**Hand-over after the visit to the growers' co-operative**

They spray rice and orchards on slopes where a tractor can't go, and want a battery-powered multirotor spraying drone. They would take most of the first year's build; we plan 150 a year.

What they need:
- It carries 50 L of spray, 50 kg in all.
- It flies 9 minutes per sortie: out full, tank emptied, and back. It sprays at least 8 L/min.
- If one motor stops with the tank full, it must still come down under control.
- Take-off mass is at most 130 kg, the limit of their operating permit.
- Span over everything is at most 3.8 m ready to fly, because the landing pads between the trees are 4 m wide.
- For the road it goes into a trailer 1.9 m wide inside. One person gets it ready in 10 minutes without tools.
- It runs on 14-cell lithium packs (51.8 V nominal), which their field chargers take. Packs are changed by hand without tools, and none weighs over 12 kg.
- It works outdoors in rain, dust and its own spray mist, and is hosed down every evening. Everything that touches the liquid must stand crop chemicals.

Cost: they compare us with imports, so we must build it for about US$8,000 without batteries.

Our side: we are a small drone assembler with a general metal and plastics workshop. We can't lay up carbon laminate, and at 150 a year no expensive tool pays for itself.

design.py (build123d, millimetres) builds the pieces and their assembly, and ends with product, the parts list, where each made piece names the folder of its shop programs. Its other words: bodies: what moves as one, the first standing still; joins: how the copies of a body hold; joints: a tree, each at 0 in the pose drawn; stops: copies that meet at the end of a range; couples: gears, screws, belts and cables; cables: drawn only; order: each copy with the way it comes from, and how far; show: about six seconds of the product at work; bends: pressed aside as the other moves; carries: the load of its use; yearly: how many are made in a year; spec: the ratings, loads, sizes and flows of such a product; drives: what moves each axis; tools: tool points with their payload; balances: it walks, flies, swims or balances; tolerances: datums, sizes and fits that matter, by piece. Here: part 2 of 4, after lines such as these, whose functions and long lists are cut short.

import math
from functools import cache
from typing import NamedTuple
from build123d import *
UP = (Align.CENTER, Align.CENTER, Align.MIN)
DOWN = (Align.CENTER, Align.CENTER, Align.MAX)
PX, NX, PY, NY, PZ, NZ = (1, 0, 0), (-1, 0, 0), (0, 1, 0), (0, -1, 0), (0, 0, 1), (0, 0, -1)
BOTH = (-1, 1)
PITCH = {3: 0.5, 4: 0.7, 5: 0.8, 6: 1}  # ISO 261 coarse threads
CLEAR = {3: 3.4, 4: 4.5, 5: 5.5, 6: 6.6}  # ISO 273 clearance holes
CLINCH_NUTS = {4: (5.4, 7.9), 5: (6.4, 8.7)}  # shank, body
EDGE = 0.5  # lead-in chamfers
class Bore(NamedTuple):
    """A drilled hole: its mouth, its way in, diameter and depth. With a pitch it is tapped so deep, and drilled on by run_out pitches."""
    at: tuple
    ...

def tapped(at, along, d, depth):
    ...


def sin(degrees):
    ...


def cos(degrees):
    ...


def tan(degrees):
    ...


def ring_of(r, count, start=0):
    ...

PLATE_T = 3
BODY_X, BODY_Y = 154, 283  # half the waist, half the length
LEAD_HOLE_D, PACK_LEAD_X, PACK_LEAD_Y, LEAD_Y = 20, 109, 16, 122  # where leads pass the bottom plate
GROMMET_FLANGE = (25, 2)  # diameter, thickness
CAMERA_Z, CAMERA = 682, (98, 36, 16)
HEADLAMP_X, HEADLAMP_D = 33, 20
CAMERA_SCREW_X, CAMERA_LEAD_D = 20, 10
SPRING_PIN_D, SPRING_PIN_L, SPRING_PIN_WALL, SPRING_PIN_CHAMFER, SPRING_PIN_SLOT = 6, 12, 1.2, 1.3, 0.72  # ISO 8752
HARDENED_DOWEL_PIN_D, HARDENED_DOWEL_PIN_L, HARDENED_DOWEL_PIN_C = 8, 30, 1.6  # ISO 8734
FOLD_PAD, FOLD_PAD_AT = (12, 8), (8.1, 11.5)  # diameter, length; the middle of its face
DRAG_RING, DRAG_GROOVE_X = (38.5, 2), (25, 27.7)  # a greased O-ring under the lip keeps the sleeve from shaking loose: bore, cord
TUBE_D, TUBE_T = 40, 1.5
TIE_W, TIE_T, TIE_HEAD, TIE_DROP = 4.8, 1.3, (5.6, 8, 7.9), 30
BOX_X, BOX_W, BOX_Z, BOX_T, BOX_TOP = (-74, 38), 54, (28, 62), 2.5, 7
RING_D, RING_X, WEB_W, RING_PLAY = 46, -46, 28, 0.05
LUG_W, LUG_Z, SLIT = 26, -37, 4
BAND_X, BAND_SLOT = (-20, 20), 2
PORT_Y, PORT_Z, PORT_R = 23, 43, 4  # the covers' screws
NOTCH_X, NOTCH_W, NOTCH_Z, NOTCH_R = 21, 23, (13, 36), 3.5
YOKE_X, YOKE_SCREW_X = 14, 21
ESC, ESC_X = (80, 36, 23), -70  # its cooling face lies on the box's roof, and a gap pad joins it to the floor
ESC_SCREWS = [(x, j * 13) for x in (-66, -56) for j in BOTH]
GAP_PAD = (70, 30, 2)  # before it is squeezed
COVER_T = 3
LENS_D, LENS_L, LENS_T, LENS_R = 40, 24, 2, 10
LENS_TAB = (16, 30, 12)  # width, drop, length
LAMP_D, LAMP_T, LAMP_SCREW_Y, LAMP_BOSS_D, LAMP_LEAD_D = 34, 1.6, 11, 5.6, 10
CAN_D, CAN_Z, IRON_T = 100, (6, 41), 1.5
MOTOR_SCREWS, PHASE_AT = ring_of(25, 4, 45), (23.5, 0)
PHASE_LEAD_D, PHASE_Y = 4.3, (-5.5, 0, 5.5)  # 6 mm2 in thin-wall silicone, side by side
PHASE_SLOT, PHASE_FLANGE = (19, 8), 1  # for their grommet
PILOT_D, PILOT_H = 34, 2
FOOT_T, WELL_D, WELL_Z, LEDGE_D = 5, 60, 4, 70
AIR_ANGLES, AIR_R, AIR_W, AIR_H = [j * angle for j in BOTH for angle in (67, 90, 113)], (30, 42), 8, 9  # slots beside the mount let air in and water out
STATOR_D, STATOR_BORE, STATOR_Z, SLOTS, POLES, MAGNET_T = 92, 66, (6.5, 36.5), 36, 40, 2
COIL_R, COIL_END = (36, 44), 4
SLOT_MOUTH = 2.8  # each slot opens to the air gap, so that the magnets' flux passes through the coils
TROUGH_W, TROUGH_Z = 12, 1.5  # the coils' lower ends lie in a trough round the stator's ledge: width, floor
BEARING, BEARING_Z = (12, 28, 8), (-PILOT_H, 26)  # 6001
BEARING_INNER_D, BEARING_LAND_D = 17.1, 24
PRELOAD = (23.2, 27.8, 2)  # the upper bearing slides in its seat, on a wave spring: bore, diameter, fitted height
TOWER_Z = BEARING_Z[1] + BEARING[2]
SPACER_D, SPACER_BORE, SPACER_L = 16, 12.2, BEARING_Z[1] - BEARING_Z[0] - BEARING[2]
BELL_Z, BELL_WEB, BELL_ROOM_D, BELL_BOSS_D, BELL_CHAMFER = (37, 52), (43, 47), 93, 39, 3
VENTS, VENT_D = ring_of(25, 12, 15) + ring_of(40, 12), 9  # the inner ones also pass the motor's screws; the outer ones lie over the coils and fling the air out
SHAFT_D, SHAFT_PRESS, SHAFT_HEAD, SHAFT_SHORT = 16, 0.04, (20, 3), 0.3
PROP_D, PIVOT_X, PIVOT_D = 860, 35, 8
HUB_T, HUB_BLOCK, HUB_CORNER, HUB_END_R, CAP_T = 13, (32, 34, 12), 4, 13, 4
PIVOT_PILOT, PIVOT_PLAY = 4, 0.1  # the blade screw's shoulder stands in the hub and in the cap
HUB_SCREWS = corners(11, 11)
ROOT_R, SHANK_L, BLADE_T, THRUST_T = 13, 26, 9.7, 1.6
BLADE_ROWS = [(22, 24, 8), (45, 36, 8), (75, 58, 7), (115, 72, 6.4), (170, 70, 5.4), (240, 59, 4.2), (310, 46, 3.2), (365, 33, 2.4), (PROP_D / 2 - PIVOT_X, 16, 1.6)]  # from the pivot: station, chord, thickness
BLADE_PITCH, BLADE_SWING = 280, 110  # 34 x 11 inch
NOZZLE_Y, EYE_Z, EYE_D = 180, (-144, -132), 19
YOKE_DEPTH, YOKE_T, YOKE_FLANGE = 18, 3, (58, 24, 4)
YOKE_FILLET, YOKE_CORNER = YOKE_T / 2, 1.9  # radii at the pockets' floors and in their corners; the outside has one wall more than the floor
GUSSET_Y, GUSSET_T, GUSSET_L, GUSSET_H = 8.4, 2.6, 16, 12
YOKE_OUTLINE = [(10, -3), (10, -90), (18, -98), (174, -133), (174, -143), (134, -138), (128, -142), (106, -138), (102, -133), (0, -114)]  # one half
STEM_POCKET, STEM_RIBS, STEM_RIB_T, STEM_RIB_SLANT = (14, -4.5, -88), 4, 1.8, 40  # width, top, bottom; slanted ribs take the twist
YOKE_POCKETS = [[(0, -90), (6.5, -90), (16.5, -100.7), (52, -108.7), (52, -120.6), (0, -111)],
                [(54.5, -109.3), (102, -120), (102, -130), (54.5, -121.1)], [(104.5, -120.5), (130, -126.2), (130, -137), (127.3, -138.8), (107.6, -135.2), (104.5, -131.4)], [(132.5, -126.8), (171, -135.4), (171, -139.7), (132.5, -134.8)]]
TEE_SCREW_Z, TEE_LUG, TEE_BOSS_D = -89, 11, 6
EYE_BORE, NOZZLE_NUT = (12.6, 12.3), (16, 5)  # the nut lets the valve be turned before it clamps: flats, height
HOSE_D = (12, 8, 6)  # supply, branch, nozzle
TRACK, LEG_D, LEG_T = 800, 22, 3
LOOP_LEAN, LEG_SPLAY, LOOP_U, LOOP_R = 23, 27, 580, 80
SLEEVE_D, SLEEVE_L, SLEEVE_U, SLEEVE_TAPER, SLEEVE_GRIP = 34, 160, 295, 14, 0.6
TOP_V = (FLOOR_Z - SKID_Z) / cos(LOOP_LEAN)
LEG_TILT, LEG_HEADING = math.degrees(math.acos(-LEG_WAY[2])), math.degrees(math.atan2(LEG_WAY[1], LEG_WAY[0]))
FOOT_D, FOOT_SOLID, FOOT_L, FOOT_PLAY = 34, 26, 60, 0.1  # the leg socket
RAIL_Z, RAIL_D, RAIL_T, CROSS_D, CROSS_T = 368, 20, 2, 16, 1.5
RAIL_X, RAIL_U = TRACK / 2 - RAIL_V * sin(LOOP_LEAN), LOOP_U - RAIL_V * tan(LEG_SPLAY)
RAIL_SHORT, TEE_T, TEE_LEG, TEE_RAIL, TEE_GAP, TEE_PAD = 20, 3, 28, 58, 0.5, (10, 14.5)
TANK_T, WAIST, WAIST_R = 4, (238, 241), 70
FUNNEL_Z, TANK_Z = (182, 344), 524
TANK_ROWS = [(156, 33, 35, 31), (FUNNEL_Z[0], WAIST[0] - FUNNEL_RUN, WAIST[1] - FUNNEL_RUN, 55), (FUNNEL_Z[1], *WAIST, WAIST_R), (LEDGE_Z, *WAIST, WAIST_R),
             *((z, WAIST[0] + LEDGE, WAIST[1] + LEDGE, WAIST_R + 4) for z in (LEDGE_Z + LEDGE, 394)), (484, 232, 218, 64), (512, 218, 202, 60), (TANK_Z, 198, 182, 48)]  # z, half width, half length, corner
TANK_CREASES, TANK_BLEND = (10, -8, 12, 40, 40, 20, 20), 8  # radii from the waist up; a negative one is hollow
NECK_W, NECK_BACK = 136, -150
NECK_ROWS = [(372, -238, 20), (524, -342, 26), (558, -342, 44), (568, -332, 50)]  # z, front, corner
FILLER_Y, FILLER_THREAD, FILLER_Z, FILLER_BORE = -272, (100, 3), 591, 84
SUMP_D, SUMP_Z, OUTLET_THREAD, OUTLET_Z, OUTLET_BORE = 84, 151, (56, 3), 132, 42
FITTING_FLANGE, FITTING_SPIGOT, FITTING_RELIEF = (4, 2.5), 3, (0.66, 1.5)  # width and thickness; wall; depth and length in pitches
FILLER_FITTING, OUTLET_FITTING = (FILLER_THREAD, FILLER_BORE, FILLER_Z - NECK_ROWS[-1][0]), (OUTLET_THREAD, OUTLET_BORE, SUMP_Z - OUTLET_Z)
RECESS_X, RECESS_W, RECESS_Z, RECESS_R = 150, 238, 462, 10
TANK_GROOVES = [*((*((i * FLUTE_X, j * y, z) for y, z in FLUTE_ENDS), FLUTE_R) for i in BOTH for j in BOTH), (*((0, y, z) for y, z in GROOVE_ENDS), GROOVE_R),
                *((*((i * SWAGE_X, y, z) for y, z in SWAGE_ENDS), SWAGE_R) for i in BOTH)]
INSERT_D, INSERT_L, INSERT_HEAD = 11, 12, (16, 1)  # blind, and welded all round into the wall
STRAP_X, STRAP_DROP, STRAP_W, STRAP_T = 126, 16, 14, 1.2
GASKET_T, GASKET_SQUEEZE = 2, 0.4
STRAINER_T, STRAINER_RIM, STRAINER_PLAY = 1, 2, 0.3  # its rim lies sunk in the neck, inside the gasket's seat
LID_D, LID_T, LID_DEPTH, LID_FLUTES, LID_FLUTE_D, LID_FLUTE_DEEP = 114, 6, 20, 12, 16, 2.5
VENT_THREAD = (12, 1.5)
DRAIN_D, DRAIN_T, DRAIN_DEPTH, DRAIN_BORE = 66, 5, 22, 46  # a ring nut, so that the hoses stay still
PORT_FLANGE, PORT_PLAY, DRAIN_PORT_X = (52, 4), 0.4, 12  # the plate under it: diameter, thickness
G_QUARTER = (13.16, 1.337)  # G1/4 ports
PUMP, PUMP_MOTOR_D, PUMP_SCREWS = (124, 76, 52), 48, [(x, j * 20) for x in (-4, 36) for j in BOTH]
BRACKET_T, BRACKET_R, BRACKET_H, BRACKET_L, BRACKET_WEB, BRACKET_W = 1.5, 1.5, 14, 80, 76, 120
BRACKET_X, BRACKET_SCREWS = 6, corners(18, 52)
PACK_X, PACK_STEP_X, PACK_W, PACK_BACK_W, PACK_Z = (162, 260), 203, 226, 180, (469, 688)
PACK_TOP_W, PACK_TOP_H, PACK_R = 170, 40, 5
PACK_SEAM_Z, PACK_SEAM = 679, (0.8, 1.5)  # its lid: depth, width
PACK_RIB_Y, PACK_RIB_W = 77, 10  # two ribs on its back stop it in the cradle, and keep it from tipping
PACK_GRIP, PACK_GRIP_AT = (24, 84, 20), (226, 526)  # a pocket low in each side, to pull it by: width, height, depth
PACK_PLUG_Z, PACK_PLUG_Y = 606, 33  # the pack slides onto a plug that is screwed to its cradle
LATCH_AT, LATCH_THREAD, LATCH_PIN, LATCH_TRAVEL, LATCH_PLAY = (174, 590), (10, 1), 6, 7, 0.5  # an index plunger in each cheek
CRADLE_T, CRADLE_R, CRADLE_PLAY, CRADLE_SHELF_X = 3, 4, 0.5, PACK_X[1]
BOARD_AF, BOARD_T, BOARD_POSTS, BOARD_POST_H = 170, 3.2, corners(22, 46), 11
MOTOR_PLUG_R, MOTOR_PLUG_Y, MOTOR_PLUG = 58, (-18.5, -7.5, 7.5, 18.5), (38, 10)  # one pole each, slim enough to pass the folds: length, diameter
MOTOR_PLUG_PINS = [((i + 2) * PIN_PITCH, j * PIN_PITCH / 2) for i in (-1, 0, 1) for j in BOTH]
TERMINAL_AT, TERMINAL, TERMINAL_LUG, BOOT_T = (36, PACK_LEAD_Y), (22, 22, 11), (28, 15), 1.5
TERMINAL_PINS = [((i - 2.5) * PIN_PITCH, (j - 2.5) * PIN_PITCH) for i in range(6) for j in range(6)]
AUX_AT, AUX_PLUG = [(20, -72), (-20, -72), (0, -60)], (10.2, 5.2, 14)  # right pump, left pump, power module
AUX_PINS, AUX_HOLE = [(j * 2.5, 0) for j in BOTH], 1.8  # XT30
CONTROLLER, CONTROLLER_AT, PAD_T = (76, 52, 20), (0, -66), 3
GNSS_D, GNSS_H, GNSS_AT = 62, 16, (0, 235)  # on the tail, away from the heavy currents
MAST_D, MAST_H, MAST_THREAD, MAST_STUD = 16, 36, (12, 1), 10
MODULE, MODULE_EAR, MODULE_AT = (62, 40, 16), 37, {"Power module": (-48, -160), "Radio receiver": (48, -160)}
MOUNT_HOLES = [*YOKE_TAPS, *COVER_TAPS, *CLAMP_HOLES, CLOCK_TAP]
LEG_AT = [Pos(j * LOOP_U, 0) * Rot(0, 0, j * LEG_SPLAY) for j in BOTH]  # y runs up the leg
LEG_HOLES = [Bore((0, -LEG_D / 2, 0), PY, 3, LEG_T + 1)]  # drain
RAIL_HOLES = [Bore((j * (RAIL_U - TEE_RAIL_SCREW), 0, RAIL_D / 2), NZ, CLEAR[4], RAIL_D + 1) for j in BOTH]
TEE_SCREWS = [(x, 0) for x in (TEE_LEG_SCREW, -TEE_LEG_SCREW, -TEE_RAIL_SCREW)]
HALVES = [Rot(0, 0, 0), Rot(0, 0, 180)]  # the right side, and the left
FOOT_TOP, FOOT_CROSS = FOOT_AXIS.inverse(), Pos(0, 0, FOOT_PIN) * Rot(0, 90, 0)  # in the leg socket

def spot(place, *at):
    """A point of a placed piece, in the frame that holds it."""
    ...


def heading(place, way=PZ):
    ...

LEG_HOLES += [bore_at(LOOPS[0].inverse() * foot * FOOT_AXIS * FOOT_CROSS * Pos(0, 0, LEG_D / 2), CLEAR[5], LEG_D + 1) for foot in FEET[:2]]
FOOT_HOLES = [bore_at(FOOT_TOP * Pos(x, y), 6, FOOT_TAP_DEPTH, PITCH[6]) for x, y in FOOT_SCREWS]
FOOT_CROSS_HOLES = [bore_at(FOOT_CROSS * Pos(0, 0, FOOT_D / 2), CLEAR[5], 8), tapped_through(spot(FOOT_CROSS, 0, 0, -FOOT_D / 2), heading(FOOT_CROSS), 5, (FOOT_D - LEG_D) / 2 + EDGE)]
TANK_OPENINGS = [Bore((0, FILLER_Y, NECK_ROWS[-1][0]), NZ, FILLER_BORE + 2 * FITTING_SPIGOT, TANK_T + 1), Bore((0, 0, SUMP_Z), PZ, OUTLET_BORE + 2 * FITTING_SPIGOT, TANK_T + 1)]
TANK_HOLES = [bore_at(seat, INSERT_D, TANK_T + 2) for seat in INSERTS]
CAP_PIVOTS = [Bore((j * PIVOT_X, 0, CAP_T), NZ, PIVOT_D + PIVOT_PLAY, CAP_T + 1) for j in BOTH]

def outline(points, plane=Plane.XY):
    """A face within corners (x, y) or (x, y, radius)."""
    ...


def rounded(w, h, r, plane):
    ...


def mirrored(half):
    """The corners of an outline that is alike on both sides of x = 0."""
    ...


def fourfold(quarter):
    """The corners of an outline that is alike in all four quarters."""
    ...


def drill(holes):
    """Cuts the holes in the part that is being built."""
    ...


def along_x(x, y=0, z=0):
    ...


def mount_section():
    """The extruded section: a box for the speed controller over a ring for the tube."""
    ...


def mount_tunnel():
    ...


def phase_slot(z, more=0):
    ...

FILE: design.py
@cache
def make_motor_mount():
    back, front = BOX_X
    with BuildPart() as mount:
        with BuildSketch(Plane.YZ.offset(back)):
            add(mount_section())
            add(mount_tunnel(), mode=Mode.SUBTRACT)
            Circle((TUBE_D + RING_PLAY) / 2, mode=Mode.SUBTRACT)
        extrude(amount=front - back)
        with Locations((RING_X, 0, BOX_Z[0])):
            Box(RING_X - back, BOX_W, BOX_Z[0] - LUG_Z, align=(Align.MAX, Align.CENTER, Align.MAX), mode=Mode.SUBTRACT)
        Box(-2 * back, SLIT, -LUG_Z, align=DOWN, mode=Mode.SUBTRACT)
        with Locations([(x, 0, 0) for x in BAND_X]):
            Box(BAND_SLOT, BOX_W, -LUG_Z, align=DOWN, mode=Mode.SUBTRACT)
        extrude(rounded(NOTCH_W, NOTCH_Z[1] - NOTCH_Z[0], NOTCH_R, Plane.YZ.offset(NOTCH_X).shift_origin((NOTCH_X, 0, sum(NOTCH_Z) / 2))), front - NOTCH_X, mode=Mode.SUBTRACT)
        extrude(phase_slot(BOX_Z[1]), -BOX_TOP, mode=Mode.SUBTRACT)
        drill([Bore((0, 0, BOX_Z[1]), NZ, PILOT_D, BOX_TOP), *(Bore((x, y, BOX_Z[1]), NZ, CLEAR[3], BOX_TOP) for x, y in ESC_SCREWS)])
        drill([tapped((x, y, BOX_Z[1]), NZ, 4, BOX_TOP) for x, y in MOTOR_SCREWS] + MOUNT_HOLES)
    return mount.part


COVER_SCREWS = [(j * PORT_Y, PORT_Z) for j in BOTH]
LAMP_SCREWS = [(0, j * LAMP_SCREW_Y) for j in BOTH]
LAMP_LEAD_AT = (9, 0)


@cache
def make_front_cover():
    with BuildPart() as cover:
        extrude(mount_section(), COVER_T)
        with Locations(COVER_SCREWS + LAMP_SCREWS):
            Hole(CLEAR[3] / 2)
        with Locations(LAMP_LEAD_AT):
            Hole(LAMP_LEAD_D / 2)
    return cover.part


@cache
def make_rear_cover():
    with BuildPart() as cover:
        with BuildSketch():
            with Locations((0, sum(BOX_Z) / 2)):
                RectangleRounded(BOX_W, BOX_Z[1] - BOX_Z[0], 3)
        extrude(amount=COVER_T)
        with Locations(COVER_SCREWS):
            Hole(CLEAR[3] / 2)
    return cover.part


@cache
def make_lamp_board():
    with BuildPart() as board:
        Cylinder(LAMP_D / 2, LAMP_T, align=UP)
        with Locations(LAMP_SCREWS):
            Hole(3.2 / 2)
    return board.part


@cache
def make_lamp_lens():
    r, lean, (tab_w, tab_drop, tab_l) = LENS_D / 2, LENS_L * tan(2), LENS_TAB
    with BuildPart() as lens:
        revolve(outline([(0, 0), (r, 0), (r - lean, LENS_L, LENS_R), (0, LENS_L)], Plane.XZ))
        extrude(rounded(tab_w, tab_drop, 4, Plane.XY.shift_origin((0, -tab_drop / 2 - 2, 0))), tab_l, taper=2)
        revolve(outline([(0, 0), (r - LENS_T, 0), (r - LENS_T - lean, LENS_L - LENS_T, LENS_R - LENS_T), (0, LENS_L - LENS_T)], Plane.XZ), mode=Mode.SUBTRACT)
        extrude(rounded(tab_w - 2 * LENS_T, tab_drop - r, 2, Plane.XY.shift_origin((0, -(tab_drop + r) / 2, 0))), tab_l - LENS_T, taper=2, mode=Mode.SUBTRACT)
        with Locations([(x, y, LAMP_T) for x, y in LAMP_SCREWS]):
            Cone(LAMP_BOSS_D / 2, LAMP_BOSS_D / 2 + 0.3, LENS_L - LAMP_T - 1.9, align=UP)
            Cone(1.25, 1.05, LENS_L - LAMP_T - 3, align=UP, mode=Mode.SUBTRACT)
    return lens.part


# Motor and propeller hub

PILOT_R, TOWER_R, SEAT_R, SLIDE_R = PILOT_D / 2 - 0.02, STATOR_BORE / 2 - 0.03, BEARING[1] / 2 - 0.01, BEARING[1] / 2 + 0.01
SPRING_Z = BEARING_Z[1] - PRELOAD[2]
BASE_FOOT = [(PILOT_R - EDGE, -PILOT_H), (PILOT_R, EDGE - PILOT_H), (PILOT_R, 0), (CAN_D / 2 - 1, 0), (CAN_D / 2, 1), (CAN_D / 2, FOOT_T)]
BASE_TOWER = [(TOWER_R - 1, TOWER_Z), (TOWER_R, TOWER_Z - 1), (TOWER_R, STATOR_Z[0]), (LEDGE_D / 2, STATOR_Z[0]), (LEDGE_D / 2, FOOT_T)]
UPPER_SEAT = [(SLIDE_R + EDGE, TOWER_Z), (SLIDE_R, TOWER_Z - EDGE), (SLIDE_R, SPRING_Z), (BEARING_LAND_D / 2, SPRING_Z)]
LOWER_SEAT = [(SEAT_R + EDGE, -PILOT_H), (SEAT_R, EDGE - PILOT_H), (SEAT_R, BEARING[2] - PILOT_H), (BEARING_LAND_D / 2, BEARING[2] - PILOT_H)]


@cache
def make_motor_base():
    with BuildPart() as base:
        revolve(outline([*BASE_FOOT, *BASE_TOWER[::-1], *UPPER_SEAT, *LOWER_SEAT[::-1]], Plane.XZ))
        with BuildSketch(Plane.XY.offset(WELL_Z)):
            Circle(WELL_D / 2)
            Circle(PILOT_D / 2, mode=Mode.SUBTRACT)
        extrude(amount=TOWER_Z, mode=Mode.SUBTRACT)
        with BuildSketch(Plane.XY.offset(TROUGH_Z)):
            Circle(LEDGE_D / 2 + TROUGH_W)
            Circle(LEDGE_D / 2, mode=Mode.SUBTRACT)
        extrude(amount=FOOT_T, mode=Mode.SUBTRACT)
        with BuildSketch():
            with Locations([Rot(0, 0, angle) * Pos(sum(AIR_R) / 2, 0) for angle in AIR_ANGLES]):
                SlotCenterToCenter(AIR_R[1] - AIR_R[0], AIR_W)
        extrude(amount=AIR_H, mode=Mode.SUBTRACT)
        extrude(phase_slot(0), WELL_Z, mode=Mode.SUBTRACT)
        with Locations(MOTOR_SCREWS):
            Hole(CLEAR[4] / 2)
    return base.part


RIM_R = CAN_D / 2 - IRON_T - 0.03
BELL_RIM = [(RIM_R - EDGE, BELL_Z[0]), (RIM_R, BELL_Z[0] + EDGE), (RIM_R, CAN_Z[1]), (CAN_D / 2, CAN_Z[1])]
BELL_TOP = [(BELL_BOSS_D / 2, BELL_Z[1]), (BELL_BOSS_D / 2, BELL_WEB[1]), (CAN_D / 2 - BELL_CHAMFER, BELL_WEB[1]), (CAN_D / 2, BELL_WEB[1] - BELL_CHAMFER)]
BELL_ROOM = [(BELL_ROOM_D / 2, BELL_Z[0]), (BELL_ROOM_D / 2, BELL_WEB[0]), (SHAFT_D / 2, BELL_WEB[0])]
BELL_MOUTH = [(SHAFT_D / 2 + EDGE, BELL_Z[1]), (SHAFT_D / 2, BELL_Z[1] - EDGE)]


@cache
def make_motor_bell():
    with BuildPart() as bell:
        revolve(outline([*BELL_RIM, *BELL_TOP[::-1], *BELL_MOUTH, *BELL_ROOM[::-1]], Plane.XZ))
        with Locations(VENTS):
            Hole(VENT_D / 2)
        with Locations(HUB_SCREWS):
            Hole(4 / 2)
    return bell.part


SHAFT_Z = (BEARING_Z[0] + SHAFT_SHORT, BELL_Z[1] + SHAFT_HEAD[1])
SHAFT_TAP = tapped((0, 0, SHAFT_Z[0]), PZ, 5, 12)
JOURNAL_R, PRESS_R, HEAD_R = BEARING[0] / 2, (SHAFT_D + SHAFT_PRESS) / 2, SHAFT_HEAD[0] / 2 - 0.02
SHAFT_STEM = [(JOURNAL_R - EDGE, SHAFT_Z[0]), (JOURNAL_R, SHAFT_Z[0] + EDGE), (JOURNAL_R, TOWER_Z), (PRESS_R - EDGE, TOWER_Z), (PRESS_R, TOWER_Z + 1), (PRESS_R, BELL_Z[1]), (HEAD_R, BELL_Z[1])]
SHAFT_TOP = [(HEAD_R - EDGE, SHAFT_Z[1]), (HEAD_R, SHAFT_Z[1] - EDGE)]


@cache
def make_motor_shaft():
    with BuildPart() as shaft:
        revolve(outline([(0, SHAFT_Z[0]), *SHAFT_STEM, *SHAFT_TOP[::-1], (0, SHAFT_Z[1])], Plane.XZ))
        drill([SHAFT_TAP])
    return shaft.part


@cache
def make_bearing_spacer():
    with BuildPart() as spacer:
        Cylinder(SPACER_D / 2, SPACER_L, align=UP)
        Hole(SPACER_BORE / 2)
    return spacer.part


HUB_OUTLINE = fourfold([(HUB_BLOCK[0] / 2 + 4, HUB_BLOCK[1] / 2, 20), (PIVOT_X + HUB_END_R, HUB_END_R - 2, 10)])


@cache
def make_propeller_hub():
    with BuildPart() as hub:
        extrude(outline(HUB_OUTLINE), HUB_T, dir=PZ)
        extrude(rounded(*HUB_BLOCK[:2], HUB_CORNER, Plane.XY.offset(HUB_T)), HUB_BLOCK[2])
        Hole(SHAFT_HEAD[0] / 2)
        with Locations(HUB_SCREWS):
            Hole(CLEAR[4] / 2)
        with Locations((-PIVOT_X, 0), (PIVOT_X, 0)):
            Hole(6 / 2)
        drill([Bore((j * PIVOT_X, 0, HUB_T), NZ, PIVOT_D, PIVOT_PILOT) for j in BOTH])
    return hub.part


@cache
def make_hub_cap():
    with BuildPart() as cap:
        extrude(outline(HUB_OUTLINE), CAP_T, dir=PZ)
        Hole(SHAFT_HEAD[0] / 2 - 2)
        with Locations(HUB_SCREWS):
            Hole(CLEAR[4] / 2)
        drill(CAP_PIVOTS)
    return cap.part


# Yoke

def yoke_pockets():
    """The pockets' mouths, on the yoke's open side."""
    wide, top, bottom = STEM_POCKET
    rise = (top - bottom) / STEM_RIBS
    with BuildSketch() as sharp:
        for pocket in YOKE_POCKETS:
            add(outline(pocket))
        mirror(about=Plane.YZ)
        with Locations((0, (top + bottom) / 2)):
            Rectangle(wide, top - bottom)
        for k in range(STEM_RIBS):
            with Locations((0, top - (k + 0.5) * rise)):
                Rectangle(1.5 * wide, STEM_RIB_T, rotation=BOTH[k % 2] * STEM_RIB_SLANT, mode=Mode.SUBTRACT)
        with Locations((0, TEE_SCREW_Z)):
            Circle(TEE_BOSS_D / 2, mode=Mode.SUBTRACT)
    with BuildSketch(Plane.YZ.offset(-YOKE_DEPTH / 2)) as pockets:
        for face in sharp.faces():
            add(Face(face.outer_wire().offset_2d(-YOKE_CORNER, Kind.INTERSECTION).offset_2d(YOKE_CORNER)))
    return pockets.sketch


def yoke_core(mouth):
    with BuildPart() as core:
        extrude(mouth, YOKE_DEPTH - YOKE_T, dir=PX, taper=1)
        fillet(core.faces().sort_by(Axis.X)[-1].edges(), YOKE_FILLET)
    return core.part


def yoke_gussets():
    """The stem's two walls run on under the flange, past its screw."""
    sunk, under = YOKE_FILLET + YOKE_T, -YOKE_FLANGE[2]
    with BuildPart() as gussets:
        with BuildSketch(Plane.YZ.offset(YOKE_DEPTH / 2 - sunk)):
            with Locations([(j * GUSSET_Y, under / 2) for j in BOTH]):
                Rectangle(GUSSET_T, 2 * GUSSET_H, align=(Align.CENTER, Align.MAX))
        extrude(amount=sunk + GUSSET_L + 1, taper=1)
        split(bisect_by=Plane((YOKE_DEPTH / 2, 0, under - GUSSET_H), z_dir=(-GUSSET_H, 0, GUSSET_L)))
    return gussets.part


@cache
def make_nozzle_yoke():
    length, width, thick = YOKE_FLANGE
    with BuildPart() as yoke:
        extrude(outline(mirrored(YOKE_OUTLINE), Plane.YZ), YOKE_DEPTH / 2)
        draft(yoke.faces().filter_by(Plane.YZ, reverse=True), Plane.YZ, 1)
        mirror(about=Plane.YZ)
        fillet(yoke.faces().sort_by(Axis.X)[-1].edges().sort_by(Axis.Y)[1:-1].sort_by(Axis.Z)[:-1], YOKE_FILLET + YOKE_T)  # all but the three ends
        extrude(outline(mirrored([(0, width / 2), (length / 2, width / 2 - 2, 4), (length / 2, 2 - width / 2, 4), (0, -width / 2)])), thick, dir=NZ)
        for j in BOTH:  # draft under the flange
            extrude(outline([(j * YOKE_DEPTH / 2, -thick), (j * length, -thick), (j * length, (length - YOKE_DEPTH / 2) * tan(0.6) - thick)], Plane.XZ), width, both=True, mode=Mode.SUBTRACT)
        for half in HALVES:
            add(half * yoke_gussets())
        with Locations([(0, j * NOZZLE_Y, EYE_Z[0]) for j in BOTH]):
            Cylinder(EYE_D / 2, EYE_Z[1] - EYE_Z[0], align=UP)
        for mouth in yoke_pockets().faces():
            add(yoke_core(mouth), mode=Mode.SUBTRACT)
        with along_x(-YOKE_DEPTH / 2, 0, TEE_SCREW_Z):
            Cone(1.25, 1.1, YOKE_DEPTH - YOKE_T, align=UP, mode=Mode.SUBTRACT)
        with Locations([(j * YOKE_SCREW_X, 0) for j in BOTH]):
            Hole(CLEAR[4] / 2)
        with Locations([(0, j * NOZZLE_Y, EYE_Z[0]) for j in BOTH]):
            Cone(EYE_BORE[0] / 2, EYE_BORE[1] / 2, EYE_Z[1] - EYE_Z[0], align=UP, mode=Mode.SUBTRACT)
    return yoke.part


# Landing gear

LEG_L = TOP_V / cos(LEG_SPLAY) - FOOT_SOLID  # from the bend's corner to the tube's end


@cache
def make_skid_loop():
    with BuildPart() as loop:
        with BuildLine() as path:
            FilletPolyline(spot(LEG_AT[0], 0, LEG_L), (-LOOP_U, 0), (LOOP_U, 0), spot(LEG_AT[1], 0, LEG_L), radius=LOOP_R)
        with BuildSketch(Plane(spot(LEG_AT[0], 0, LEG_L), z_dir=heading(LEG_AT[0], NY))):
            Circle(LEG_D / 2)
            Circle(LEG_D / 2 - LEG_T, mode=Mode.SUBTRACT)
        sweep(path=path.line)
        drill(LEG_HOLES)
    return loop.part


@cache
def make_skid_sleeve():
    bore, r, half = (LEG_D - SLEEVE_GRIP) / 2, SLEEVE_D / 2, SLEEVE_L / 2
    with BuildPart() as sleeve:
        revolve(outline([(bore, -half), (bore + 2, -half), (r, SLEEVE_TAPER - half, 12), (r, half - SLEEVE_TAPER, 12), (bore + 2, half), (bore, half)], Plane.XZ))
    return sleeve.part


FOOT_END = -math.ceil(FOOT_D / 2 * tan(LEG_TILT)) - 1  # before its top is slanted
FOOT_OUTSIDE = [(FOOT_D / 2 - 2, FOOT_L), (FOOT_D / 2, FOOT_L - 2), (FOOT_D / 2, FOOT_END)]
FOOT_BORE = [((LEG_D + FOOT_PLAY) / 2 + EDGE, FOOT_L), ((LEG_D + FOOT_PLAY) / 2, FOOT_L - EDGE), ((LEG_D + FOOT_PLAY) / 2, FOOT_SOLID)]


@cache
def make_leg_socket():
    """The leg runs along z; the slanted top passes through the origin."""
    with BuildPart() as socket:
        revolve(outline([(0, FOOT_END), *FOOT_OUTSIDE[::-1], *FOOT_BORE, (0, FOOT_SOLID)], Plane.XZ))
        split(bisect_by=Plane(FOOT_TOP), keep=Keep.BOTTOM)
        drill(FOOT_HOLES + FOOT_CROSS_HOLES)
    return socket.part

@cache
def make_side_rail():
    with BuildPart() as rail:
        with BuildSketch(Plane.YZ):
            Circle(RAIL_D / 2)
            Circle(RAIL_D / 2 - RAIL_T, mode=Mode.SUBTRACT)
        extrude(amount=RAIL_U - RAIL_SHORT, both=True)
        drill(RAIL_HOLES)
    return rail.part


CROSS_HALF = RAIL_X - 7  # the tips of its coped ends


@cache
def make_cross_rail():
    with BuildPart() as rail:
        with BuildSketch(Plane.YZ):
            Circle(CROSS_D / 2)
            Circle(CROSS_D / 2 - CROSS_T, mode=Mode.SUBTRACT)
        extrude(amount=CROSS_HALF, both=True)
        with Locations((-RAIL_X, 0), (RAIL_X, 0)):
            Hole(RAIL_D / 2)
    return rail.part


@cache
def make_rail_tee():
    """Half of a split tee: the leg slants through the origin, the rail runs toward -x."""
    leg, leg_axis = Plane(Rot(0, 0, LEG_SPLAY)), Axis((0, 0, 0), heading(Rot(0, 0, LEG_SPLAY), PY))
    r, s = LEG_D / 2 + TEE_T, RAIL_D / 2 + TEE_T
    with BuildPart() as tee:
        revolve(outline([(0, -TEE_LEG - 5), (r, -TEE_LEG), (r, TEE_LEG), (0, TEE_LEG + 5)], leg), leg_axis)
        revolve(outline([(0, 0), (0, s), (-TEE_RAIL - 1, s), (-TEE_RAIL - 1, 0)]), Axis.X)
        split(bisect_by=Plane((-TEE_RAIL, 0, 0), z_dir=(cos(1), 0, -sin(1))))  # draft
        with Locations(TEE_SCREWS):
            Cone(TEE_PAD[0] / 2 + 1, TEE_PAD[0] / 2, TEE_PAD[1], align=UP)
        with Locations(leg.location * Rot(90, 0, 0)):
            Cylinder(LEG_D / 2, 4 * TEE_LEG, mode=Mode.SUBTRACT)
        with along_x(0):
            Cylinder(RAIL_D / 2, 2 * TEE_RAIL, align=DOWN, mode=Mode.SUBTRACT)
        with Locations(TEE_SCREWS):
            Cone(CLEAR[4] / 2, CLEAR[4] / 2 + TEE_PAD[1] * tan(0.6), TEE_PAD[1], align=UP, mode=Mode.SUBTRACT)
        split(bisect_by=Plane.XY.offset(TEE_GAP))
    return tee.part


@cache
def make_rail_tee_mate():
    with BuildPart() as mate:
        add(make_rail_tee())
        mirror(about=Plane.XY, mode=Mode.REPLACE)
    return mate.part


# Tank

def inset(profile, wall):
    """The points (z, reach) of a wall's inner face."""
    slopes = [Vector(b[0] - a[0], b[1] - a[1]).normalized() for a, b in zip(profile, profile[1:])]
    slopes = [Vector(0, 1), *slopes, Vector(0, -1)]
    normals = [Vector(way.Y, -way.X) for way in slopes]
    return [tuple(Vector(p) + (m + n) * (wall / (1 + m.dot(n))))[:2] for p, m, n in zip(profile, normals, normals[1:])]


def reach_at(profile, z):
    (z0, a), (z1, b) = next(((p, q) for p, q in zip(profile, profile[1:]) if z <= q[0]), profile[-2:])
    return a + (b - a) * (z - z0) / (z1 - z0)


def tank_body(wall):
    """Lofted through its rows, with each crease rounded."""
    sides, ends = (inset([(row[0], row[k]) for row in TANK_ROWS], wall) for k in (1, 2))
    with BuildPart() as body:
        loft([rounded(2 * x, 2 * reach_at(ends, z), min(row[3] - wall, x - 1), Plane.XY.offset(z)) for (z, x), row in zip(sides, TANK_ROWS)], ruled=True)
        for (z, _), r in zip(sides[2:], TANK_CREASES):
            fillet([edge for edge in body.edges() if abs(edge.center().Z - z) < 0.01 and edge.bounding_box().size.Z < 0.01], abs(r - wall))
    return body.part


def tank_neck(wall):
    fronts = inset([(z, -y) for z, y, _ in NECK_ROWS], wall)
    with BuildPart() as neck:
        loft([rounded(NECK_W - 2 * wall, front + NECK_BACK - wall, row[2] - wall, Plane((0, (NECK_BACK - wall - front) / 2, z))) for (z, front), row in zip(fronts, NECK_ROWS)], ruled=True)
        fillet(neck.faces().sort_by(Axis.Z)[-1].edges(), TANK_BLEND - wall)
    return neck.part


@cache
def tank_form(wall=0):
    """The tank's solid form, or the room inside its wall."""
    round_over, sump = TANK_BLEND - wall, SUMP_D / 2 - wall
    with BuildPart() as form:
        add(tank_body(wall))
        add(tank_neck(wall))
        fillet(form.edges(Select.NEW), TANK_BLEND + wall)
        revolve(outline([(0, SUMP_Z + wall), (sump, SUMP_Z + wall, round_over - 1), (sump, FUNNEL_Z[0] - 6), (0, FUNNEL_Z[0] - 6)], Plane.XZ))
        fillet(form.edges(Select.NEW), TANK_BLEND / 2 + wall)
        with BuildPart(mode=Mode.PRIVATE) as recess:
            with Locations((RECESS_X - wall, 0, RECESS_Z - wall)):
                Box(WAIST[0], RECESS_W + 2 * wall, WAIST[0], align=(Align.MIN, Align.CENTER, Align.MIN))
            fillet(recess.edges(), RECESS_R + wall)
        for half in HALVES:
            add(half * recess.part, mode=Mode.SUBTRACT)
            fillet(form.edges(Select.NEW), round_over)
        for a, b, r in TANK_GROOVES:
            axis, length, r = Plane(a, PX, Vector(b) - Vector(a)), math.dist(a, b), r + wall
            section = [(0, -r), (r, -r, r - 2), (r, length + r, r - 2), (0, length + r)]
            revolve(outline(section, Plane(axis.location * Plane.XZ.location)), Axis(a, axis.z_dir), mode=Mode.SUBTRACT)
            fillet(form.edges(Select.NEW), round_over)
    return form.part


@cache
def make_tank():
    with BuildPart() as tank:
        add(tank_form())
        add(tank_form(TANK_T), mode=Mode.SUBTRACT)
        drill(TANK_OPENINGS + TANK_HOLES)
    return tank.part


def fitting_sizes(thread, bore):
    """The radii of a neck's flange, thread relief and spigot, and the height at which its thread begins."""
    d, pitch = thread
    return d / 2 + FITTING_FLANGE[0], d / 2 - FITTING_RELIEF[0] * pitch, bore / 2 + FITTING_SPIGOT, FITTING_FLANGE[1] + FITTING_RELIEF[1] * pitch


def strainer_seat(bore, height):
    r = bore / 2 + STRAINER_RIM + STRAINER_PLAY
    return [(r, height), (r, height - STRAINER_T), (bore / 2, height - STRAINER_T)]


def tank_fitting(thread, bore, height):
    """A threaded neck, whose flange is spin-welded to the wall at z = 0."""
    r, thick, (flange, relief, spigot, start) = thread[0] / 2, FITTING_FLANGE[1], fitting_sizes(thread, bore)
    with BuildPart() as neck:
        revolve(outline([(bore / 2, -TANK_T), (spigot - EDGE, -TANK_T), (spigot, EDGE - TANK_T), (spigot, 0), (flange, 0), (flange, thick), (relief, thick), (relief, start), (r, start),
                         (r, height - 2 * EDGE), (r - 2 * EDGE, height), *strainer_seat(bore, height)], Plane.XZ))
    return neck.part


@cache
def make_filler_neck():
    return tank_fitting(*FILLER_FITTING)


@cache
def make_outlet_neck():
    return tank_fitting(*OUTLET_FITTING)


CAP_CHAMFER, CAP_RELIEF, CAP_UNDERCUT = 1.5, 1.6, 0.3  # the relief in pitches


def cap_section(d, thread, floor, depth):
    """A screw cap with its sealing face at z = 0 and its mouth up."""
    bore, relief = thread[0] / 2, CAP_RELIEF * thread[1]
    return [(0, -floor), (d / 2 - CAP_CHAMFER, -floor), (d / 2, CAP_CHAMFER - floor), (d / 2, depth - EDGE), (d / 2 - EDGE, depth),
            (bore, depth), (bore, relief), (bore + CAP_UNDERCUT, relief), (bore + CAP_UNDERCUT, 0), (0, 0)]


@cache
def make_filler_cap():
    with BuildPart() as cap:
        revolve(outline(cap_section(LID_D, FILLER_THREAD, LID_T, LID_DEPTH), Plane.XZ))
        with PolarLocations(LID_D / 2 + LID_FLUTE_D / 2 - LID_FLUTE_DEEP, LID_FLUTES):
            Hole(LID_FLUTE_D / 2)
        Hole(VENT_THREAD[0] / 2)
    return cap.part


@cache
def make_outlet_cap():
    with BuildPart() as cap:
        revolve(outline(cap_section(DRAIN_D, OUTLET_THREAD, DRAIN_T, DRAIN_DEPTH), Plane.XZ))
        Hole(DRAIN_BORE / 2)
    return cap.part


PORT_T, PORT_BOSS_R = PORT_FLANGE[1] + DRAIN_T, (DRAIN_BORE - PORT_PLAY) / 2
PORT_SIDE = [(PORT_BOSS_R - EDGE, -PORT_T), (PORT_BOSS_R, EDGE - PORT_T), (PORT_BOSS_R, -PORT_FLANGE[1]), (PORT_FLANGE[0] / 2, -PORT_FLANGE[1])]


@cache
def make_port_plate():
    """Its sealing face is at z = 0."""
    with BuildPart() as plate:
        revolve(outline([(0, -PORT_T), *PORT_SIDE, (PORT_FLANGE[0] / 2, 0), (0, 0)], Plane.XZ))
        with Locations([(j * DRAIN_PORT_X, 0) for j in BOTH]):
            Hole(G_QUARTER[0] / 2)
    return plate.part


def gasket(d, bore):
    with BuildPart() as ring:
        Cylinder(d / 2, GASKET_T, align=UP)
        Hole(bore / 2)
    return ring.part


@cache
def make_filler_gasket():
    return gasket(FILLER_THREAD[0] + 1, FILLER_BORE)


@cache
def make_outlet_gasket():
    return gasket(PORT_FLANGE[0], OUTLET_BORE)


@cache
def make_pump_bracket():
    t, r, web = BRACKET_T, BRACKET_R, BRACKET_WEB / 2
    hat = [(web, BRACKET_H, r + t), (web, t, r), (BRACKET_W / 2, t), (BRACKET_W / 2, 0), (web - t, 0, r + t), (web - t, BRACKET_H - t, r)]
    with BuildPart() as bracket:
        extrude(outline(mirrored(hat), Plane.YZ), BRACKET_L / 2, both=True)
        with Locations(BRACKET_SCREWS):
            Hole(CLEAR[5] / 2)
        with Locations([(x - BRACKET_X, y) for x, y in PUMP_SCREWS]):
            Hole(CLEAR[4] / 2)
    return bracket.part


# Bought: fasteners and bearings

CAP_HEADS = {3: (5.5, 3, 2.5), 4: (7, 4, 3), 5: (8.5, 5, 4), 6: (10, 6, 5)}  # ISO 4762: head, height, key
BUTTON_HEADS = {3: (5.7, 1.65, 2), 4: (7.6, 2.2, 2.5), 5: (9.5, 2.75, 3)}  # ISO 7380
LOCK_NUTS = {4: (7, 3.2, 5), 6: (10, 5.2, 7)}  # ISO 10511: flats, hexagon's height, height


def hexagon(flats, z=0):
    with BuildSketch(Plane.XY.offset(z)) as face:
        RegularPolygon(flats / 2, 6, major_radius=False)
    return face.sketch


def shank(d, length):
    return [(0, -length), (0.39 * d, -length), (d / 2, 0.12 * d - length), (d / 2, 0)]


@cache
def make_cap_screw(d, length):
    head, high, key = CAP_HEADS[d]
    with BuildPart() as screw:
        revolve(outline([*shank(d, length), (head / 2, 0), (head / 2, 0.9 * high), (0.45 * head, high), (0, high)], Plane.XZ))
        extrude(hexagon(key, high), -0.55 * high, mode=Mode.SUBTRACT)
    return screw.part


@cache
def make_button_screw(d, length):
    head, high, key = BUTTON_HEADS[d]
    with BuildPart() as screw:
        revolve(outline([*shank(d, length), (head / 2, 0), (head / 2, 0.15 * high), (0.42 * head, 0.5 * high), (0.22 * head, high), (0, high)], Plane.XZ))
        extrude(hexagon(key, high), -0.6 * high, mode=Mode.SUBTRACT)
    return screw.part


@cache
def make_tapping_screw(length):
    with BuildPart() as screw:
        revolve(outline([(0, -length), (0.3, -length), (1.45, 2.3 - length), (1.45, 0), (2.75, 0), (2.75, 1.4), (1.8, 2.4), (0, 2.4)], Plane.XZ))
        with Locations((0, 0, 2.4)):
            for turn in (0, 90):
                Box(2.8, 0.7, 1.2, rotation=(0, 0, turn), align=DOWN, mode=Mode.SUBTRACT)
    return screw.part


@cache
def make_lock_nut(d):
    flats, low, high = LOCK_NUTS[d]
    with BuildPart() as nut:
        extrude(hexagon(flats), low)
        Cylinder(0.46 * flats, high, align=UP)
        Hole(d / 2)
    return nut.part


@cache
def make_clinch_nut(d):
    shank_d, body_d = CLINCH_NUTS[d]
    with BuildPart() as nut:
        Cylinder(body_d / 2, 2, align=UP)
        Cylinder(shank_d / 2, 0.9, align=DOWN)
        Hole(d / 2)
    return nut.part


@cache
def make_washer(bore, d, thick):
    with BuildPart() as washer:
        Cylinder(d / 2, thick, align=UP)
        Hole(bore / 2)
    return washer.part


@cache
def make_standoff(d, length, stud=0):
    """Tapped at its top; its foot is tapped too, or has a stud."""
    deep = min(length / 2, 2.5 * d) if not stud else min(length - 1, 2.5 * d)
    with BuildPart() as post:
        extrude(hexagon(CAP_HEADS[d][0]), length)
        drill([Bore((0, 0, length), NZ, d, deep)])
        if stud:
            Cylinder(d / 2, stud, align=DOWN)
        else:
            drill([Bore((0, 0, 0), PZ, d, deep)])
    return post.part


@cache
def make_hardened_dowel_pin_pin():
    with BuildPart() as pin:
        with Locations((0, 0, HARDENED_DOWEL_PIN_C)):
            Cylinder(HARDENED_DOWEL_PIN_D / 2, HARDENED_DOWEL_PIN_L - HARDENED_DOWEL_PIN_C, align=(Align.CENTER, Align.CENTER, Align.MIN))
        fillet(pin.edges().sort_by(Axis.Z)[-1], 0.08 * HARDENED_DOWEL_PIN_D)  # the end that is struck
        Cone(HARDENED_DOWEL_PIN_D / 2 - HARDENED_DOWEL_PIN_C * math.tan(math.radians(15)), HARDENED_DOWEL_PIN_D / 2, HARDENED_DOWEL_PIN_C, align=(Align.CENTER, Align.CENTER, Align.MIN))  # the lead
    return pin.part


PIVOT_L = PIVOT_PILOT + HUB_BLOCK[2] + CAP_T


@cache
def make_blade_screw():
    """ISO 7379; its shoulder seats at z = 0."""
    with BuildPart() as screw:
        revolve(outline([*shank(6, 11)[:3], (3, -2.6), (2.29, -2.6), (2.29, 0), (PIVOT_D / 2, 0), (PIVOT_D / 2, PIVOT_L), (6.5, PIVOT_L), (6.5, PIVOT_L + 5), (6, PIVOT_L + 5.5), (0, PIVOT_L + 5.5)], Plane.XZ))
        extrude(hexagon(4, PIVOT_L + 5.5), -3.3, mode=Mode.SUBTRACT)
    return screw.part


@cache
def make_spring_pin_pin():
    with BuildPart() as pin:
        with Locations((0, 0, -SPRING_PIN_L / 2)):
            Cylinder(SPRING_PIN_D / 2, SPRING_PIN_L)
            chamfer(pin.edges().filter_by(GeomType.CIRCLE), SPRING_PIN_CHAMFER, 0.5 * SPRING_PIN_WALL)
            Cylinder(SPRING_PIN_D / 2 - SPRING_PIN_WALL, SPRING_PIN_L, mode=Mode.SUBTRACT)
        with Locations((SPRING_PIN_D / 2, 0, -SPRING_PIN_L / 2)):  # in the line of the load
            Box(SPRING_PIN_D, SPRING_PIN_SLOT, SPRING_PIN_L, mode=Mode.SUBTRACT)
    return pin.part


LATCH_HEX, LATCH_KNOB = (12, 6), (25, 20)  # flats, height; diameter, height


@cache
def make_latch_body():
    """Its hexagon seats at z = 0."""
    with BuildPart() as body:
        extrude(hexagon(LATCH_HEX[0]), LATCH_HEX[1])
        Cylinder(LATCH_THREAD[0] / 2, CRADLE_T, align=DOWN)
        Hole(LATCH_PIN / 2 + 0.03)
    return body.part


@cache
def make_latch_plunger():
    pin, tip, low, r = LATCH_PIN / 2, -CRADLE_T - LATCH_TRAVEL, LATCH_HEX[1], LATCH_KNOB[0] / 2
    top = low + LATCH_KNOB[1]
    with BuildPart() as plunger:
        revolve(outline([(0, tip), (pin - 1, tip), (pin, tip + 1), (pin, low), (0.6 * r, low), (0.6 * r, top - 11, 4), (r, top - 7, 1.5), (r, top, 3), (0, top)], Plane.XZ))
    return plunger.part


@cache
def make_fold_pad():
    with BuildPart() as pad:
        Cylinder(FOLD_PAD[0] / 2, FOLD_PAD[1], align=UP)
    return pad.part


@cache
def make_bearing_inner():
    return make_washer(BEARING[0], BEARING_INNER_D, BEARING[2])


@cache
def make_bearing_outer():
    """With its balls and seals."""
    r, wide, gap = BEARING[1] / 2, BEARING[2], BEARING_INNER_D / 2 + 0.05
    with BuildPart() as ring:
        revolve(outline([(gap, 0.3), (r - 2.2, 0.3), (r - 2.2, 0), (r, 0), (r, wide), (r - 2.2, wide), (r - 2.2, wide - 0.3), (gap, wide - 0.3)], Plane.XZ))
    return ring.part


@cache
def make_tank_insert():
    """A closed plug of the tank's own plastic; the steel nut in it is not drawn apart"""
    with BuildPart() as insert:
        Cylinder(INSERT_HEAD[0] / 2, INSERT_HEAD[1], align=UP)
        Cylinder(INSERT_D / 2, INSERT_L, align=DOWN)
        drill([Bore((0, 0, INSERT_HEAD[1]), NZ, 5, INSERT_L - 2)])
    return insert.part


@cache
def make_tank_strap():
    """Its ear lies on z = 0, and the rail runs along y."""
    r, t = CROSS_D / 2, STRAP_T
    with BuildPart() as strap:
        with BuildSketch(Plane.XZ):
            with Locations((STRAP_DROP, t + r)):
                Circle(r + t)
                Circle(r, mode=Mode.SUBTRACT)
                Rectangle(3 * r, 2 * r, align=(Align.CENTER, Align.MAX), mode=Mode.SUBTRACT)
            add(outline([(-7, 0), (STRAP_DROP - r, 0, 2 * t), (STRAP_DROP - r, t + r), (STRAP_DROP - r - t, t + r), (STRAP_DROP - r - t, t, t), (-7, t)]))
        extrude(amount=STRAP_W / 2, both=True)
        Hole(CLEAR[5] / 2)
    return strap.part


POWER_D, PACK_LEAD_D, SIGNAL_D, HARNESS_D, LAMP_WIRE_D, PUMP_LEAD_D = 5.5, 10, 3, 4, 2.5, 6  # over the insulation
PACK_WAYS = ((0, 0, PACK_LEAD_D),)  # the leads in each grommet: x, y, diameter
FRONT_WAYS = (*((j * 4, 2, PUMP_LEAD_D) for j in BOTH), *((j * 2.5, -5, SIGNAL_D) for j in BOTH))
REAR_WAYS = ((0, 0, SIGNAL_D), *((x, y, SIGNAL_D) for x, y in ring_of(5, 6)))


@cache
def make_grommet(ways):
    """Its upper flange lies on z = 0; each lead has a hole of its own, which grips it."""
    r, flange, thick = LEAD_HOLE_D / 2, GROMMET_FLANGE[0] / 2, GROMMET_FLANGE[1]
    with BuildPart() as grommet:
        revolve(outline([(0, thick), (flange, thick, 0.8), (flange, 0), (r, 0), (r, -PLATE_T), (flange, -PLATE_T), (flange, -PLATE_T - thick, 0.8), (0, -PLATE_T - thick)], Plane.XZ))
        for x, y, d in ways:
            with Locations((x, y)):
                Hole(d / 2)
    return grommet.part


@cache
def make_lead_bush():
    """It seals the phase leads' way through the motor's base and the mount's roof."""
    with BuildPart() as bush:
        extrude(phase_slot(WELL_Z, PHASE_FLANGE), PHASE_FLANGE)
        extrude(phase_slot(WELL_Z), -WELL_Z - BOX_TOP)
        with Locations([(PHASE_AT[0], y) for y in PHASE_Y]):
            Hole(PHASE_LEAD_D / 2)
    return bush.part


@cache
def make_drag_ring():
    with BuildPart() as ring:
        Torus(sum(DRAG_RING) / 2, DRAG_RING[1] / 2)
    return ring.part


@cache
def make_hose_tie():
    """Drawn tight: one loop round the tube, and one round the hose below it."""
    with BuildPart() as tie:
        with BuildSketch():
            Rectangle(2 * TIE_T, TIE_DROP, align=(Align.CENTER, Align.MAX))
            for drop, d in ((0, TUBE_D), (TIE_DROP, HOSE_D[1])):
                with Locations((0, -drop)):
                    Circle(d / 2 + TIE_T)
                    Circle(d / 2, mode=Mode.SUBTRACT)
        extrude(amount=TIE_W / 2, both=True)
        with Locations((TIE_T / 2, -TIE_DROP + HOSE_D[1] / 2 + TIE_T / 2, 0)):
            Box(TIE_HEAD[1], TIE_HEAD[0] - 0.4, TIE_HEAD[2], align=(Align.MIN, Align.MIN, Align.CENTER))
    return tie.part


# Bought: motor sets and propellers

def stator_slots():
    with BuildSketch() as slots:
        with PolarLocations(sum(COIL_R) / 2, SLOTS):
            Rectangle(COIL_R[1] - COIL_R[0] - 1, 3.6)
    return slots.sketch


@cache
def make_stator_stack():
    with BuildPart() as stack:
        with BuildSketch(Plane.XY.offset(STATOR_Z[0])):
            Circle(STATOR_D / 2)
            Circle(STATOR_BORE / 2, mode=Mode.SUBTRACT)
            add(stator_slots(), mode=Mode.SUBTRACT)
            with PolarLocations(STATOR_D / 2, SLOTS):
                Rectangle(STATOR_D - sum(COIL_R), SLOT_MOUTH, mode=Mode.SUBTRACT)
        extrude(amount=STATOR_Z[1] - STATOR_Z[0])
    return stack.part


@cache
def make_stator_winding():
    (low, high), (inner, outer) = STATOR_Z, COIL_R
    with BuildPart() as winding:
        for z, way in ((low, -1), (high, 1)):
            revolve(outline([(inner, z), (outer, z), (outer - 1.5, z + way * COIL_END), (inner + 1.5, z + way * COIL_END)], Plane.XZ))
        extrude(Pos(0, 0, low) * stator_slots(), high - low)
    return winding.part


@cache
def make_magnet_ring():
    iron = CAN_D / 2 - IRON_T
    with BuildPart() as ring:
        with Locations((0, 0, CAN_Z[0])):
            Cylinder(CAN_D / 2, CAN_Z[1] - CAN_Z[0], align=UP)
        Hole(iron)
        with BuildSketch(Plane.XY.offset(STATOR_Z[0])):
            with PolarLocations(iron - MAGNET_T, POLES):
                Rectangle(MAGNET_T + 0.5, 6, align=(Align.MIN, Align.CENTER))
        extrude(amount=STATOR_Z[1] - STATOR_Z[0])
    return ring.part


AEROFOIL = [(0.42, 0), (0.34, 0.36), (0.12, 0.62), (-0.2, 0.5), (-0.5, 0.14), (-0.58, -0.04), (-0.5, -0.12), (-0.2, -0.22), (0.12, -0.34), (0.34, -0.28)]  # shares of chord and thickness


def aerofoil(x, chord, thick):
    """A blade's section; the leading edge is toward +y. The twist grows out of the flat shank."""
    twist = math.degrees(math.atan(BLADE_PITCH / (2 * math.pi * (x + PIVOT_X)))) * min(1, (x - BLADE_ROWS[0][0]) / 70)
    lead = 0.08 * chord * (x == BLADE_ROWS[0][0])
    with BuildSketch(Plane.YZ.offset(x)) as face:
        with BuildLine():
            Spline([Vector(u * chord + lead, (v - 0.14) * thick).rotate(Axis.Z, twist) for u, v in AEROFOIL], periodic=True)
        make_face()
    return face.sketch


@cache
def make_left_turning_blade():
    """It turns anticlockwise seen from above; its pivot is at the origin."""
    with BuildPart() as blade:
        with BuildSketch():
            Circle(ROOT_R)
            Rectangle(SHANK_L, 2 * ROOT_R, align=(Align.MIN, Align.CENTER))
            Circle(PIVOT_D / 2 + 0.05, mode=Mode.SUBTRACT)
        extrude(amount=BLADE_T / 2, both=True)
        loft([aerofoil(*row) for row in BLADE_ROWS])
    return blade.part


@cache
def make_right_turning_blade():
    with BuildPart() as blade:
        add(make_left_turning_blade())
        mirror(about=Plane.XZ, mode=Mode.REPLACE)
    return blade.part


# Bought: electrics

def case(size, r=3):
    """A small case that stands on z = 0."""
    with BuildPart() as box:
        extrude(rounded(*size[:2], r, Plane.XY), size[2])
        chamfer(box.faces().sort_by(Axis.Z)[-1].edges(), 1)
    return box.part


ESC_TAPS = [Bore((x - ESC_X - ESC[0] / 2, y, ESC[2]), NZ, 3, 7, PITCH[3], 1) for x, y in ESC_SCREWS]


@cache
def make_speed_controller():
    with BuildPart() as esc:
        add(case(ESC, 2))
        drill(ESC_TAPS)
    return esc.part


@cache
def make_gap_pad():
    with BuildPart() as pad:
        Box(*GAP_PAD, align=UP)
    return pad.part


@cache
def make_flight_controller():
    with BuildPart() as unit:
        add(case(CONTROLLER, 4))
        with Locations([(0, j * CONTROLLER[1] / 2, CONTROLLER[2] / 2) for j in BOTH]):
            with GridLocations(16, 0, 4, 1):
                Box(12, 2, 6, mode=Mode.SUBTRACT)  # sockets
    return unit.part


@cache
def make_module():
    with BuildPart() as unit:
        add(case(MODULE))
        with BuildSketch():
            SlotCenterToCenter(2 * MODULE_EAR, 10)
            with Locations([(j * MODULE_EAR, 0) for j in BOTH]):
                Circle(CLEAR[3] / 2, mode=Mode.SUBTRACT)
        extrude(amount=3)
    return unit.part


@cache
def make_satellite_antenna():
    """With its mast, whose shoulder seats at z = 0."""
    stud, mast, top = MAST_THREAD[0] / 2, MAST_D / 2, MAST_H + GNSS_H
    with BuildPart() as puck:
        revolve(outline([(0, -MAST_STUD), (stud, -MAST_STUD), (stud, 0), (mast + 5, 0), (mast + 5, 3), (mast, 5), (mast, MAST_H - 4), (mast + 6, MAST_H), (GNSS_D / 2, MAST_H), (GNSS_D / 2, top - 2, 6), (0, top)], Plane.XZ))
    return puck.part


@cache
def make_mast_nut():
    with BuildPart() as nut:
        extrude(hexagon(17), 5)
        Hole(MAST_THREAD[0] / 2)
    return nut.part


ANTENNA_L, ANTENNA_STUD = 155, 12


@cache
def make_rod_antenna():
    with BuildPart() as rod:
        revolve(outline([(0, ANTENNA_STUD), (3, ANTENNA_STUD), (3, 0), (7, 0), (7, -16), (5, -18), (5, -26), (6.5, -28), (6.5, -42), (5, -48), (3.5, -ANTENNA_L, 2.5), (0, -ANTENNA_L)], Plane.XZ))
    return rod.part


CAMERA_TAPS = [Bore((j * CAMERA_SCREW_X, 0, 0), PZ, 3, 8, PITCH[3], 1) for j in BOTH]
HEADLAMP_DEEP = 5


@cache
def make_camera():
    wide, high, deep = CAMERA
    with BuildPart() as camera:
        with BuildSketch():
            SlotOverall(wide, high)
        extrude(amount=deep)
        fillet(camera.faces().sort_by(Axis.Z)[-1].edges(), 3)
        with Locations((0, 0, deep)):
            Box(32, 28, 4)
            Cylinder(9, 5, align=UP)
        drill([Bore((0, 0, deep + 5), NZ, 13, 1.5), *(Bore((j * HEADLAMP_X, 0, deep), NZ, HEADLAMP_D, HEADLAMP_DEEP) for j in BOTH), *CAMERA_TAPS])
    return camera.part


@cache
def make_headlamp():
    with BuildPart() as lamp:
        revolve(outline([(0, 0), (HEADLAMP_D / 2, 0), (HEADLAMP_D / 2, HEADLAMP_DEEP + 2, 2), (0, HEADLAMP_DEEP + 3)], Plane.XZ))
    return lamp.part


LATCH_HOLES = [Bore((LATCH_AT[0], j * PACK_BACK_W / 2, LATCH_AT[1]), (0, -j, 0), LATCH_PIN + LATCH_PLAY, LATCH_TRAVEL + 1) for j in BOTH]
PACK_PLUG, PACK_PLUG_NOSE, PACK_PLUG_FLANGE, PACK_PLUG_FLOAT = (20, 50, 24), (44, 16, 14), 6, 0.8
PLUG_TAPS = [Bore((BODY_X - PACK_X[0], j * PACK_PLUG_Y, 0), NX, 4, PACK_PLUG_FLANGE, PITCH[4], 0) for j in BOTH]


@cache
def make_battery():
    (back, face), (low, high) = PACK_X, PACK_Z
    half = [(back, PACK_BACK_W / 2, 3), (PACK_STEP_X, PACK_BACK_W / 2), (PACK_STEP_X, PACK_W / 2, 3), (face, PACK_W / 2, PACK_R)]
    plan = [*half, *((p[0], -p[1], *p[2:]) for p in half[::-1])]
    with BuildPart() as pack:
        extrude(outline(plan, Plane.XY.offset(low)), high - low, dir=PZ)
        with BuildSketch(Plane.XY.offset(PACK_SEAM_Z)):
            add(outline(plan))
            offset(outline(plan), -PACK_SEAM[0], mode=Mode.SUBTRACT)
        extrude(amount=PACK_SEAM[1], mode=Mode.SUBTRACT)
        head = [(PACK_W / 2 - 8, high), (PACK_TOP_W / 2, high + 14), (PACK_TOP_W / 2 - 4, high + PACK_TOP_H, 8)]
        extrude(outline(mirrored(head), Plane.YZ.offset(PACK_STEP_X)), face - PACK_STEP_X - 3, dir=PX)
        with Locations((back, 0, high)):
            Box(PACK_STEP_X - back, PACK_TOP_W - 20, 12, align=(Align.MIN, Align.CENTER, Align.MIN))
        with Locations([(back, j * PACK_RIB_Y, low + 2 * CRADLE_R) for j in BOTH]):
            Box(back - BODY_X - CRADLE_T, PACK_RIB_W, high - low - 2 * CRADLE_R, align=(Align.MAX, Align.CENTER, Align.MIN))
        with Locations(((PACK_STEP_X + face) / 2, 0, high + PACK_TOP_H)):
            Cylinder(8, 1.5, align=UP)  # its on and off button
        extrude(rounded(110, 20, 8, Plane((face, 0, high + 21), PY, PX)), -18, mode=Mode.SUBTRACT)  # carrying grip
        for j in BOTH:
            extrude(rounded(*PACK_GRIP[:2], 8, Plane((PACK_GRIP_AT[0], j * PACK_W / 2, PACK_GRIP_AT[1]), PX, (0, j, 0))), -PACK_GRIP[2], mode=Mode.SUBTRACT)
        extrude(rounded(PACK_W - 20, high - low - 30, 4, Plane((face, 0, (low + high) / 2 - 4), PY, PX)), -0.8, mode=Mode.SUBTRACT)  # label panel
        extrude(rounded(*(size + 2 * PACK_PLUG_FLOAT for size in PACK_PLUG_NOSE[:2]), 6, Plane((back, 0, PACK_PLUG_Z), PY, PX)), PACK_PLUG_NOSE[2], mode=Mode.SUBTRACT)
        drill(LATCH_HOLES)
    return pack.part


@cache
def make_battery_plug():
    body = Plane.YZ.offset(-PACK_PLUG_FLOAT)
    with BuildPart() as plug:
        extrude(rounded(*PACK_PLUG[1:], 8, body), PACK_PLUG_FLOAT - PACK_PLUG[0])
        extrude(rounded(*PACK_PLUG_NOSE[:2], 6, body), PACK_PLUG_NOSE[2])
        chamfer(plug.faces().sort_by(Axis.X)[-1].edges(), 2)
        extrude(rounded(2 * PACK_PLUG_Y + 14, PACK_PLUG[2], 8, Plane.YZ.offset(BODY_X - PACK_X[0])), -PACK_PLUG_FLANGE)
        drill(PLUG_TAPS)
    return plug.part


@cache
def make_motor_plug():
    """Socket and plug of one pole, mated; the lead leaves toward +x."""
    length, d = MOTOR_PLUG
    with BuildPart() as plug:
        Box(length / 2, d, d, align=(Align.MIN, Align.CENTER, Align.MIN))
        with along_x(length / 2, 0, d / 2):
            Cylinder(d / 2 - 0.3, length / 2, align=UP)
        with Locations(MOTOR_PLUG_PINS):
            Box(1.1, 1.1, BOARD_T + 1, align=DOWN)
    return plug.part


LUG_D = 12


@cache
def make_battery_terminal():
    """A brass block with its cable lug bolted on."""
    reach, z = TERMINAL_LUG
    with BuildPart() as terminal:
        Box(*TERMINAL, align=UP)
        with Locations(TERMINAL_PINS):
            Box(1.1, 1.1, BOARD_T + 1, align=DOWN)
        with Locations((0, 0, TERMINAL[2])):
            Cylinder(9, 2.5, align=UP)
            Box(reach - 12, LUG_D - 4, 2.5, align=(Align.MIN, Align.CENTER, Align.MIN))
        extrude(hexagon(13, TERMINAL[2] + 2.5), 5.5)
        with along_x(reach, 0, z):
            Cylinder(LUG_D / 2, 14, align=DOWN)
    return terminal.part


@cache
def make_terminal_boot():
    """It is pushed down over the block until it seats on the lug."""
    (reach, z), side = TERMINAL_LUG, TERMINAL[0] - 0.2
    with BuildPart() as boot:
        for t, mode in ((BOOT_T, Mode.ADD), (0, Mode.SUBTRACT)):
            high = z + LUG_D / 2 + t
            Box(side + 2 * t, side + 2 * t, high, align=UP, mode=mode)
            with Locations((0, 0, z - LUG_D / 2 if t else 0)):
                Box(reach, LUG_D + 2 * t, LUG_D + t if t else high, align=(Align.MIN, Align.CENTER, Align.MIN), mode=mode)
        split(bisect_by=Plane.XY.offset(BOOT_T))
    return boot.part


@cache
def make_small_plug():
    with BuildPart() as plug:
        add(case(AUX_PLUG, 1.5))
        with Locations(AUX_PINS):
            Cylinder(AUX_HOLE / 2 - 0.1, BOARD_T + 1, align=DOWN)
    return plug.part


SENSOR = (60, 24, 11)
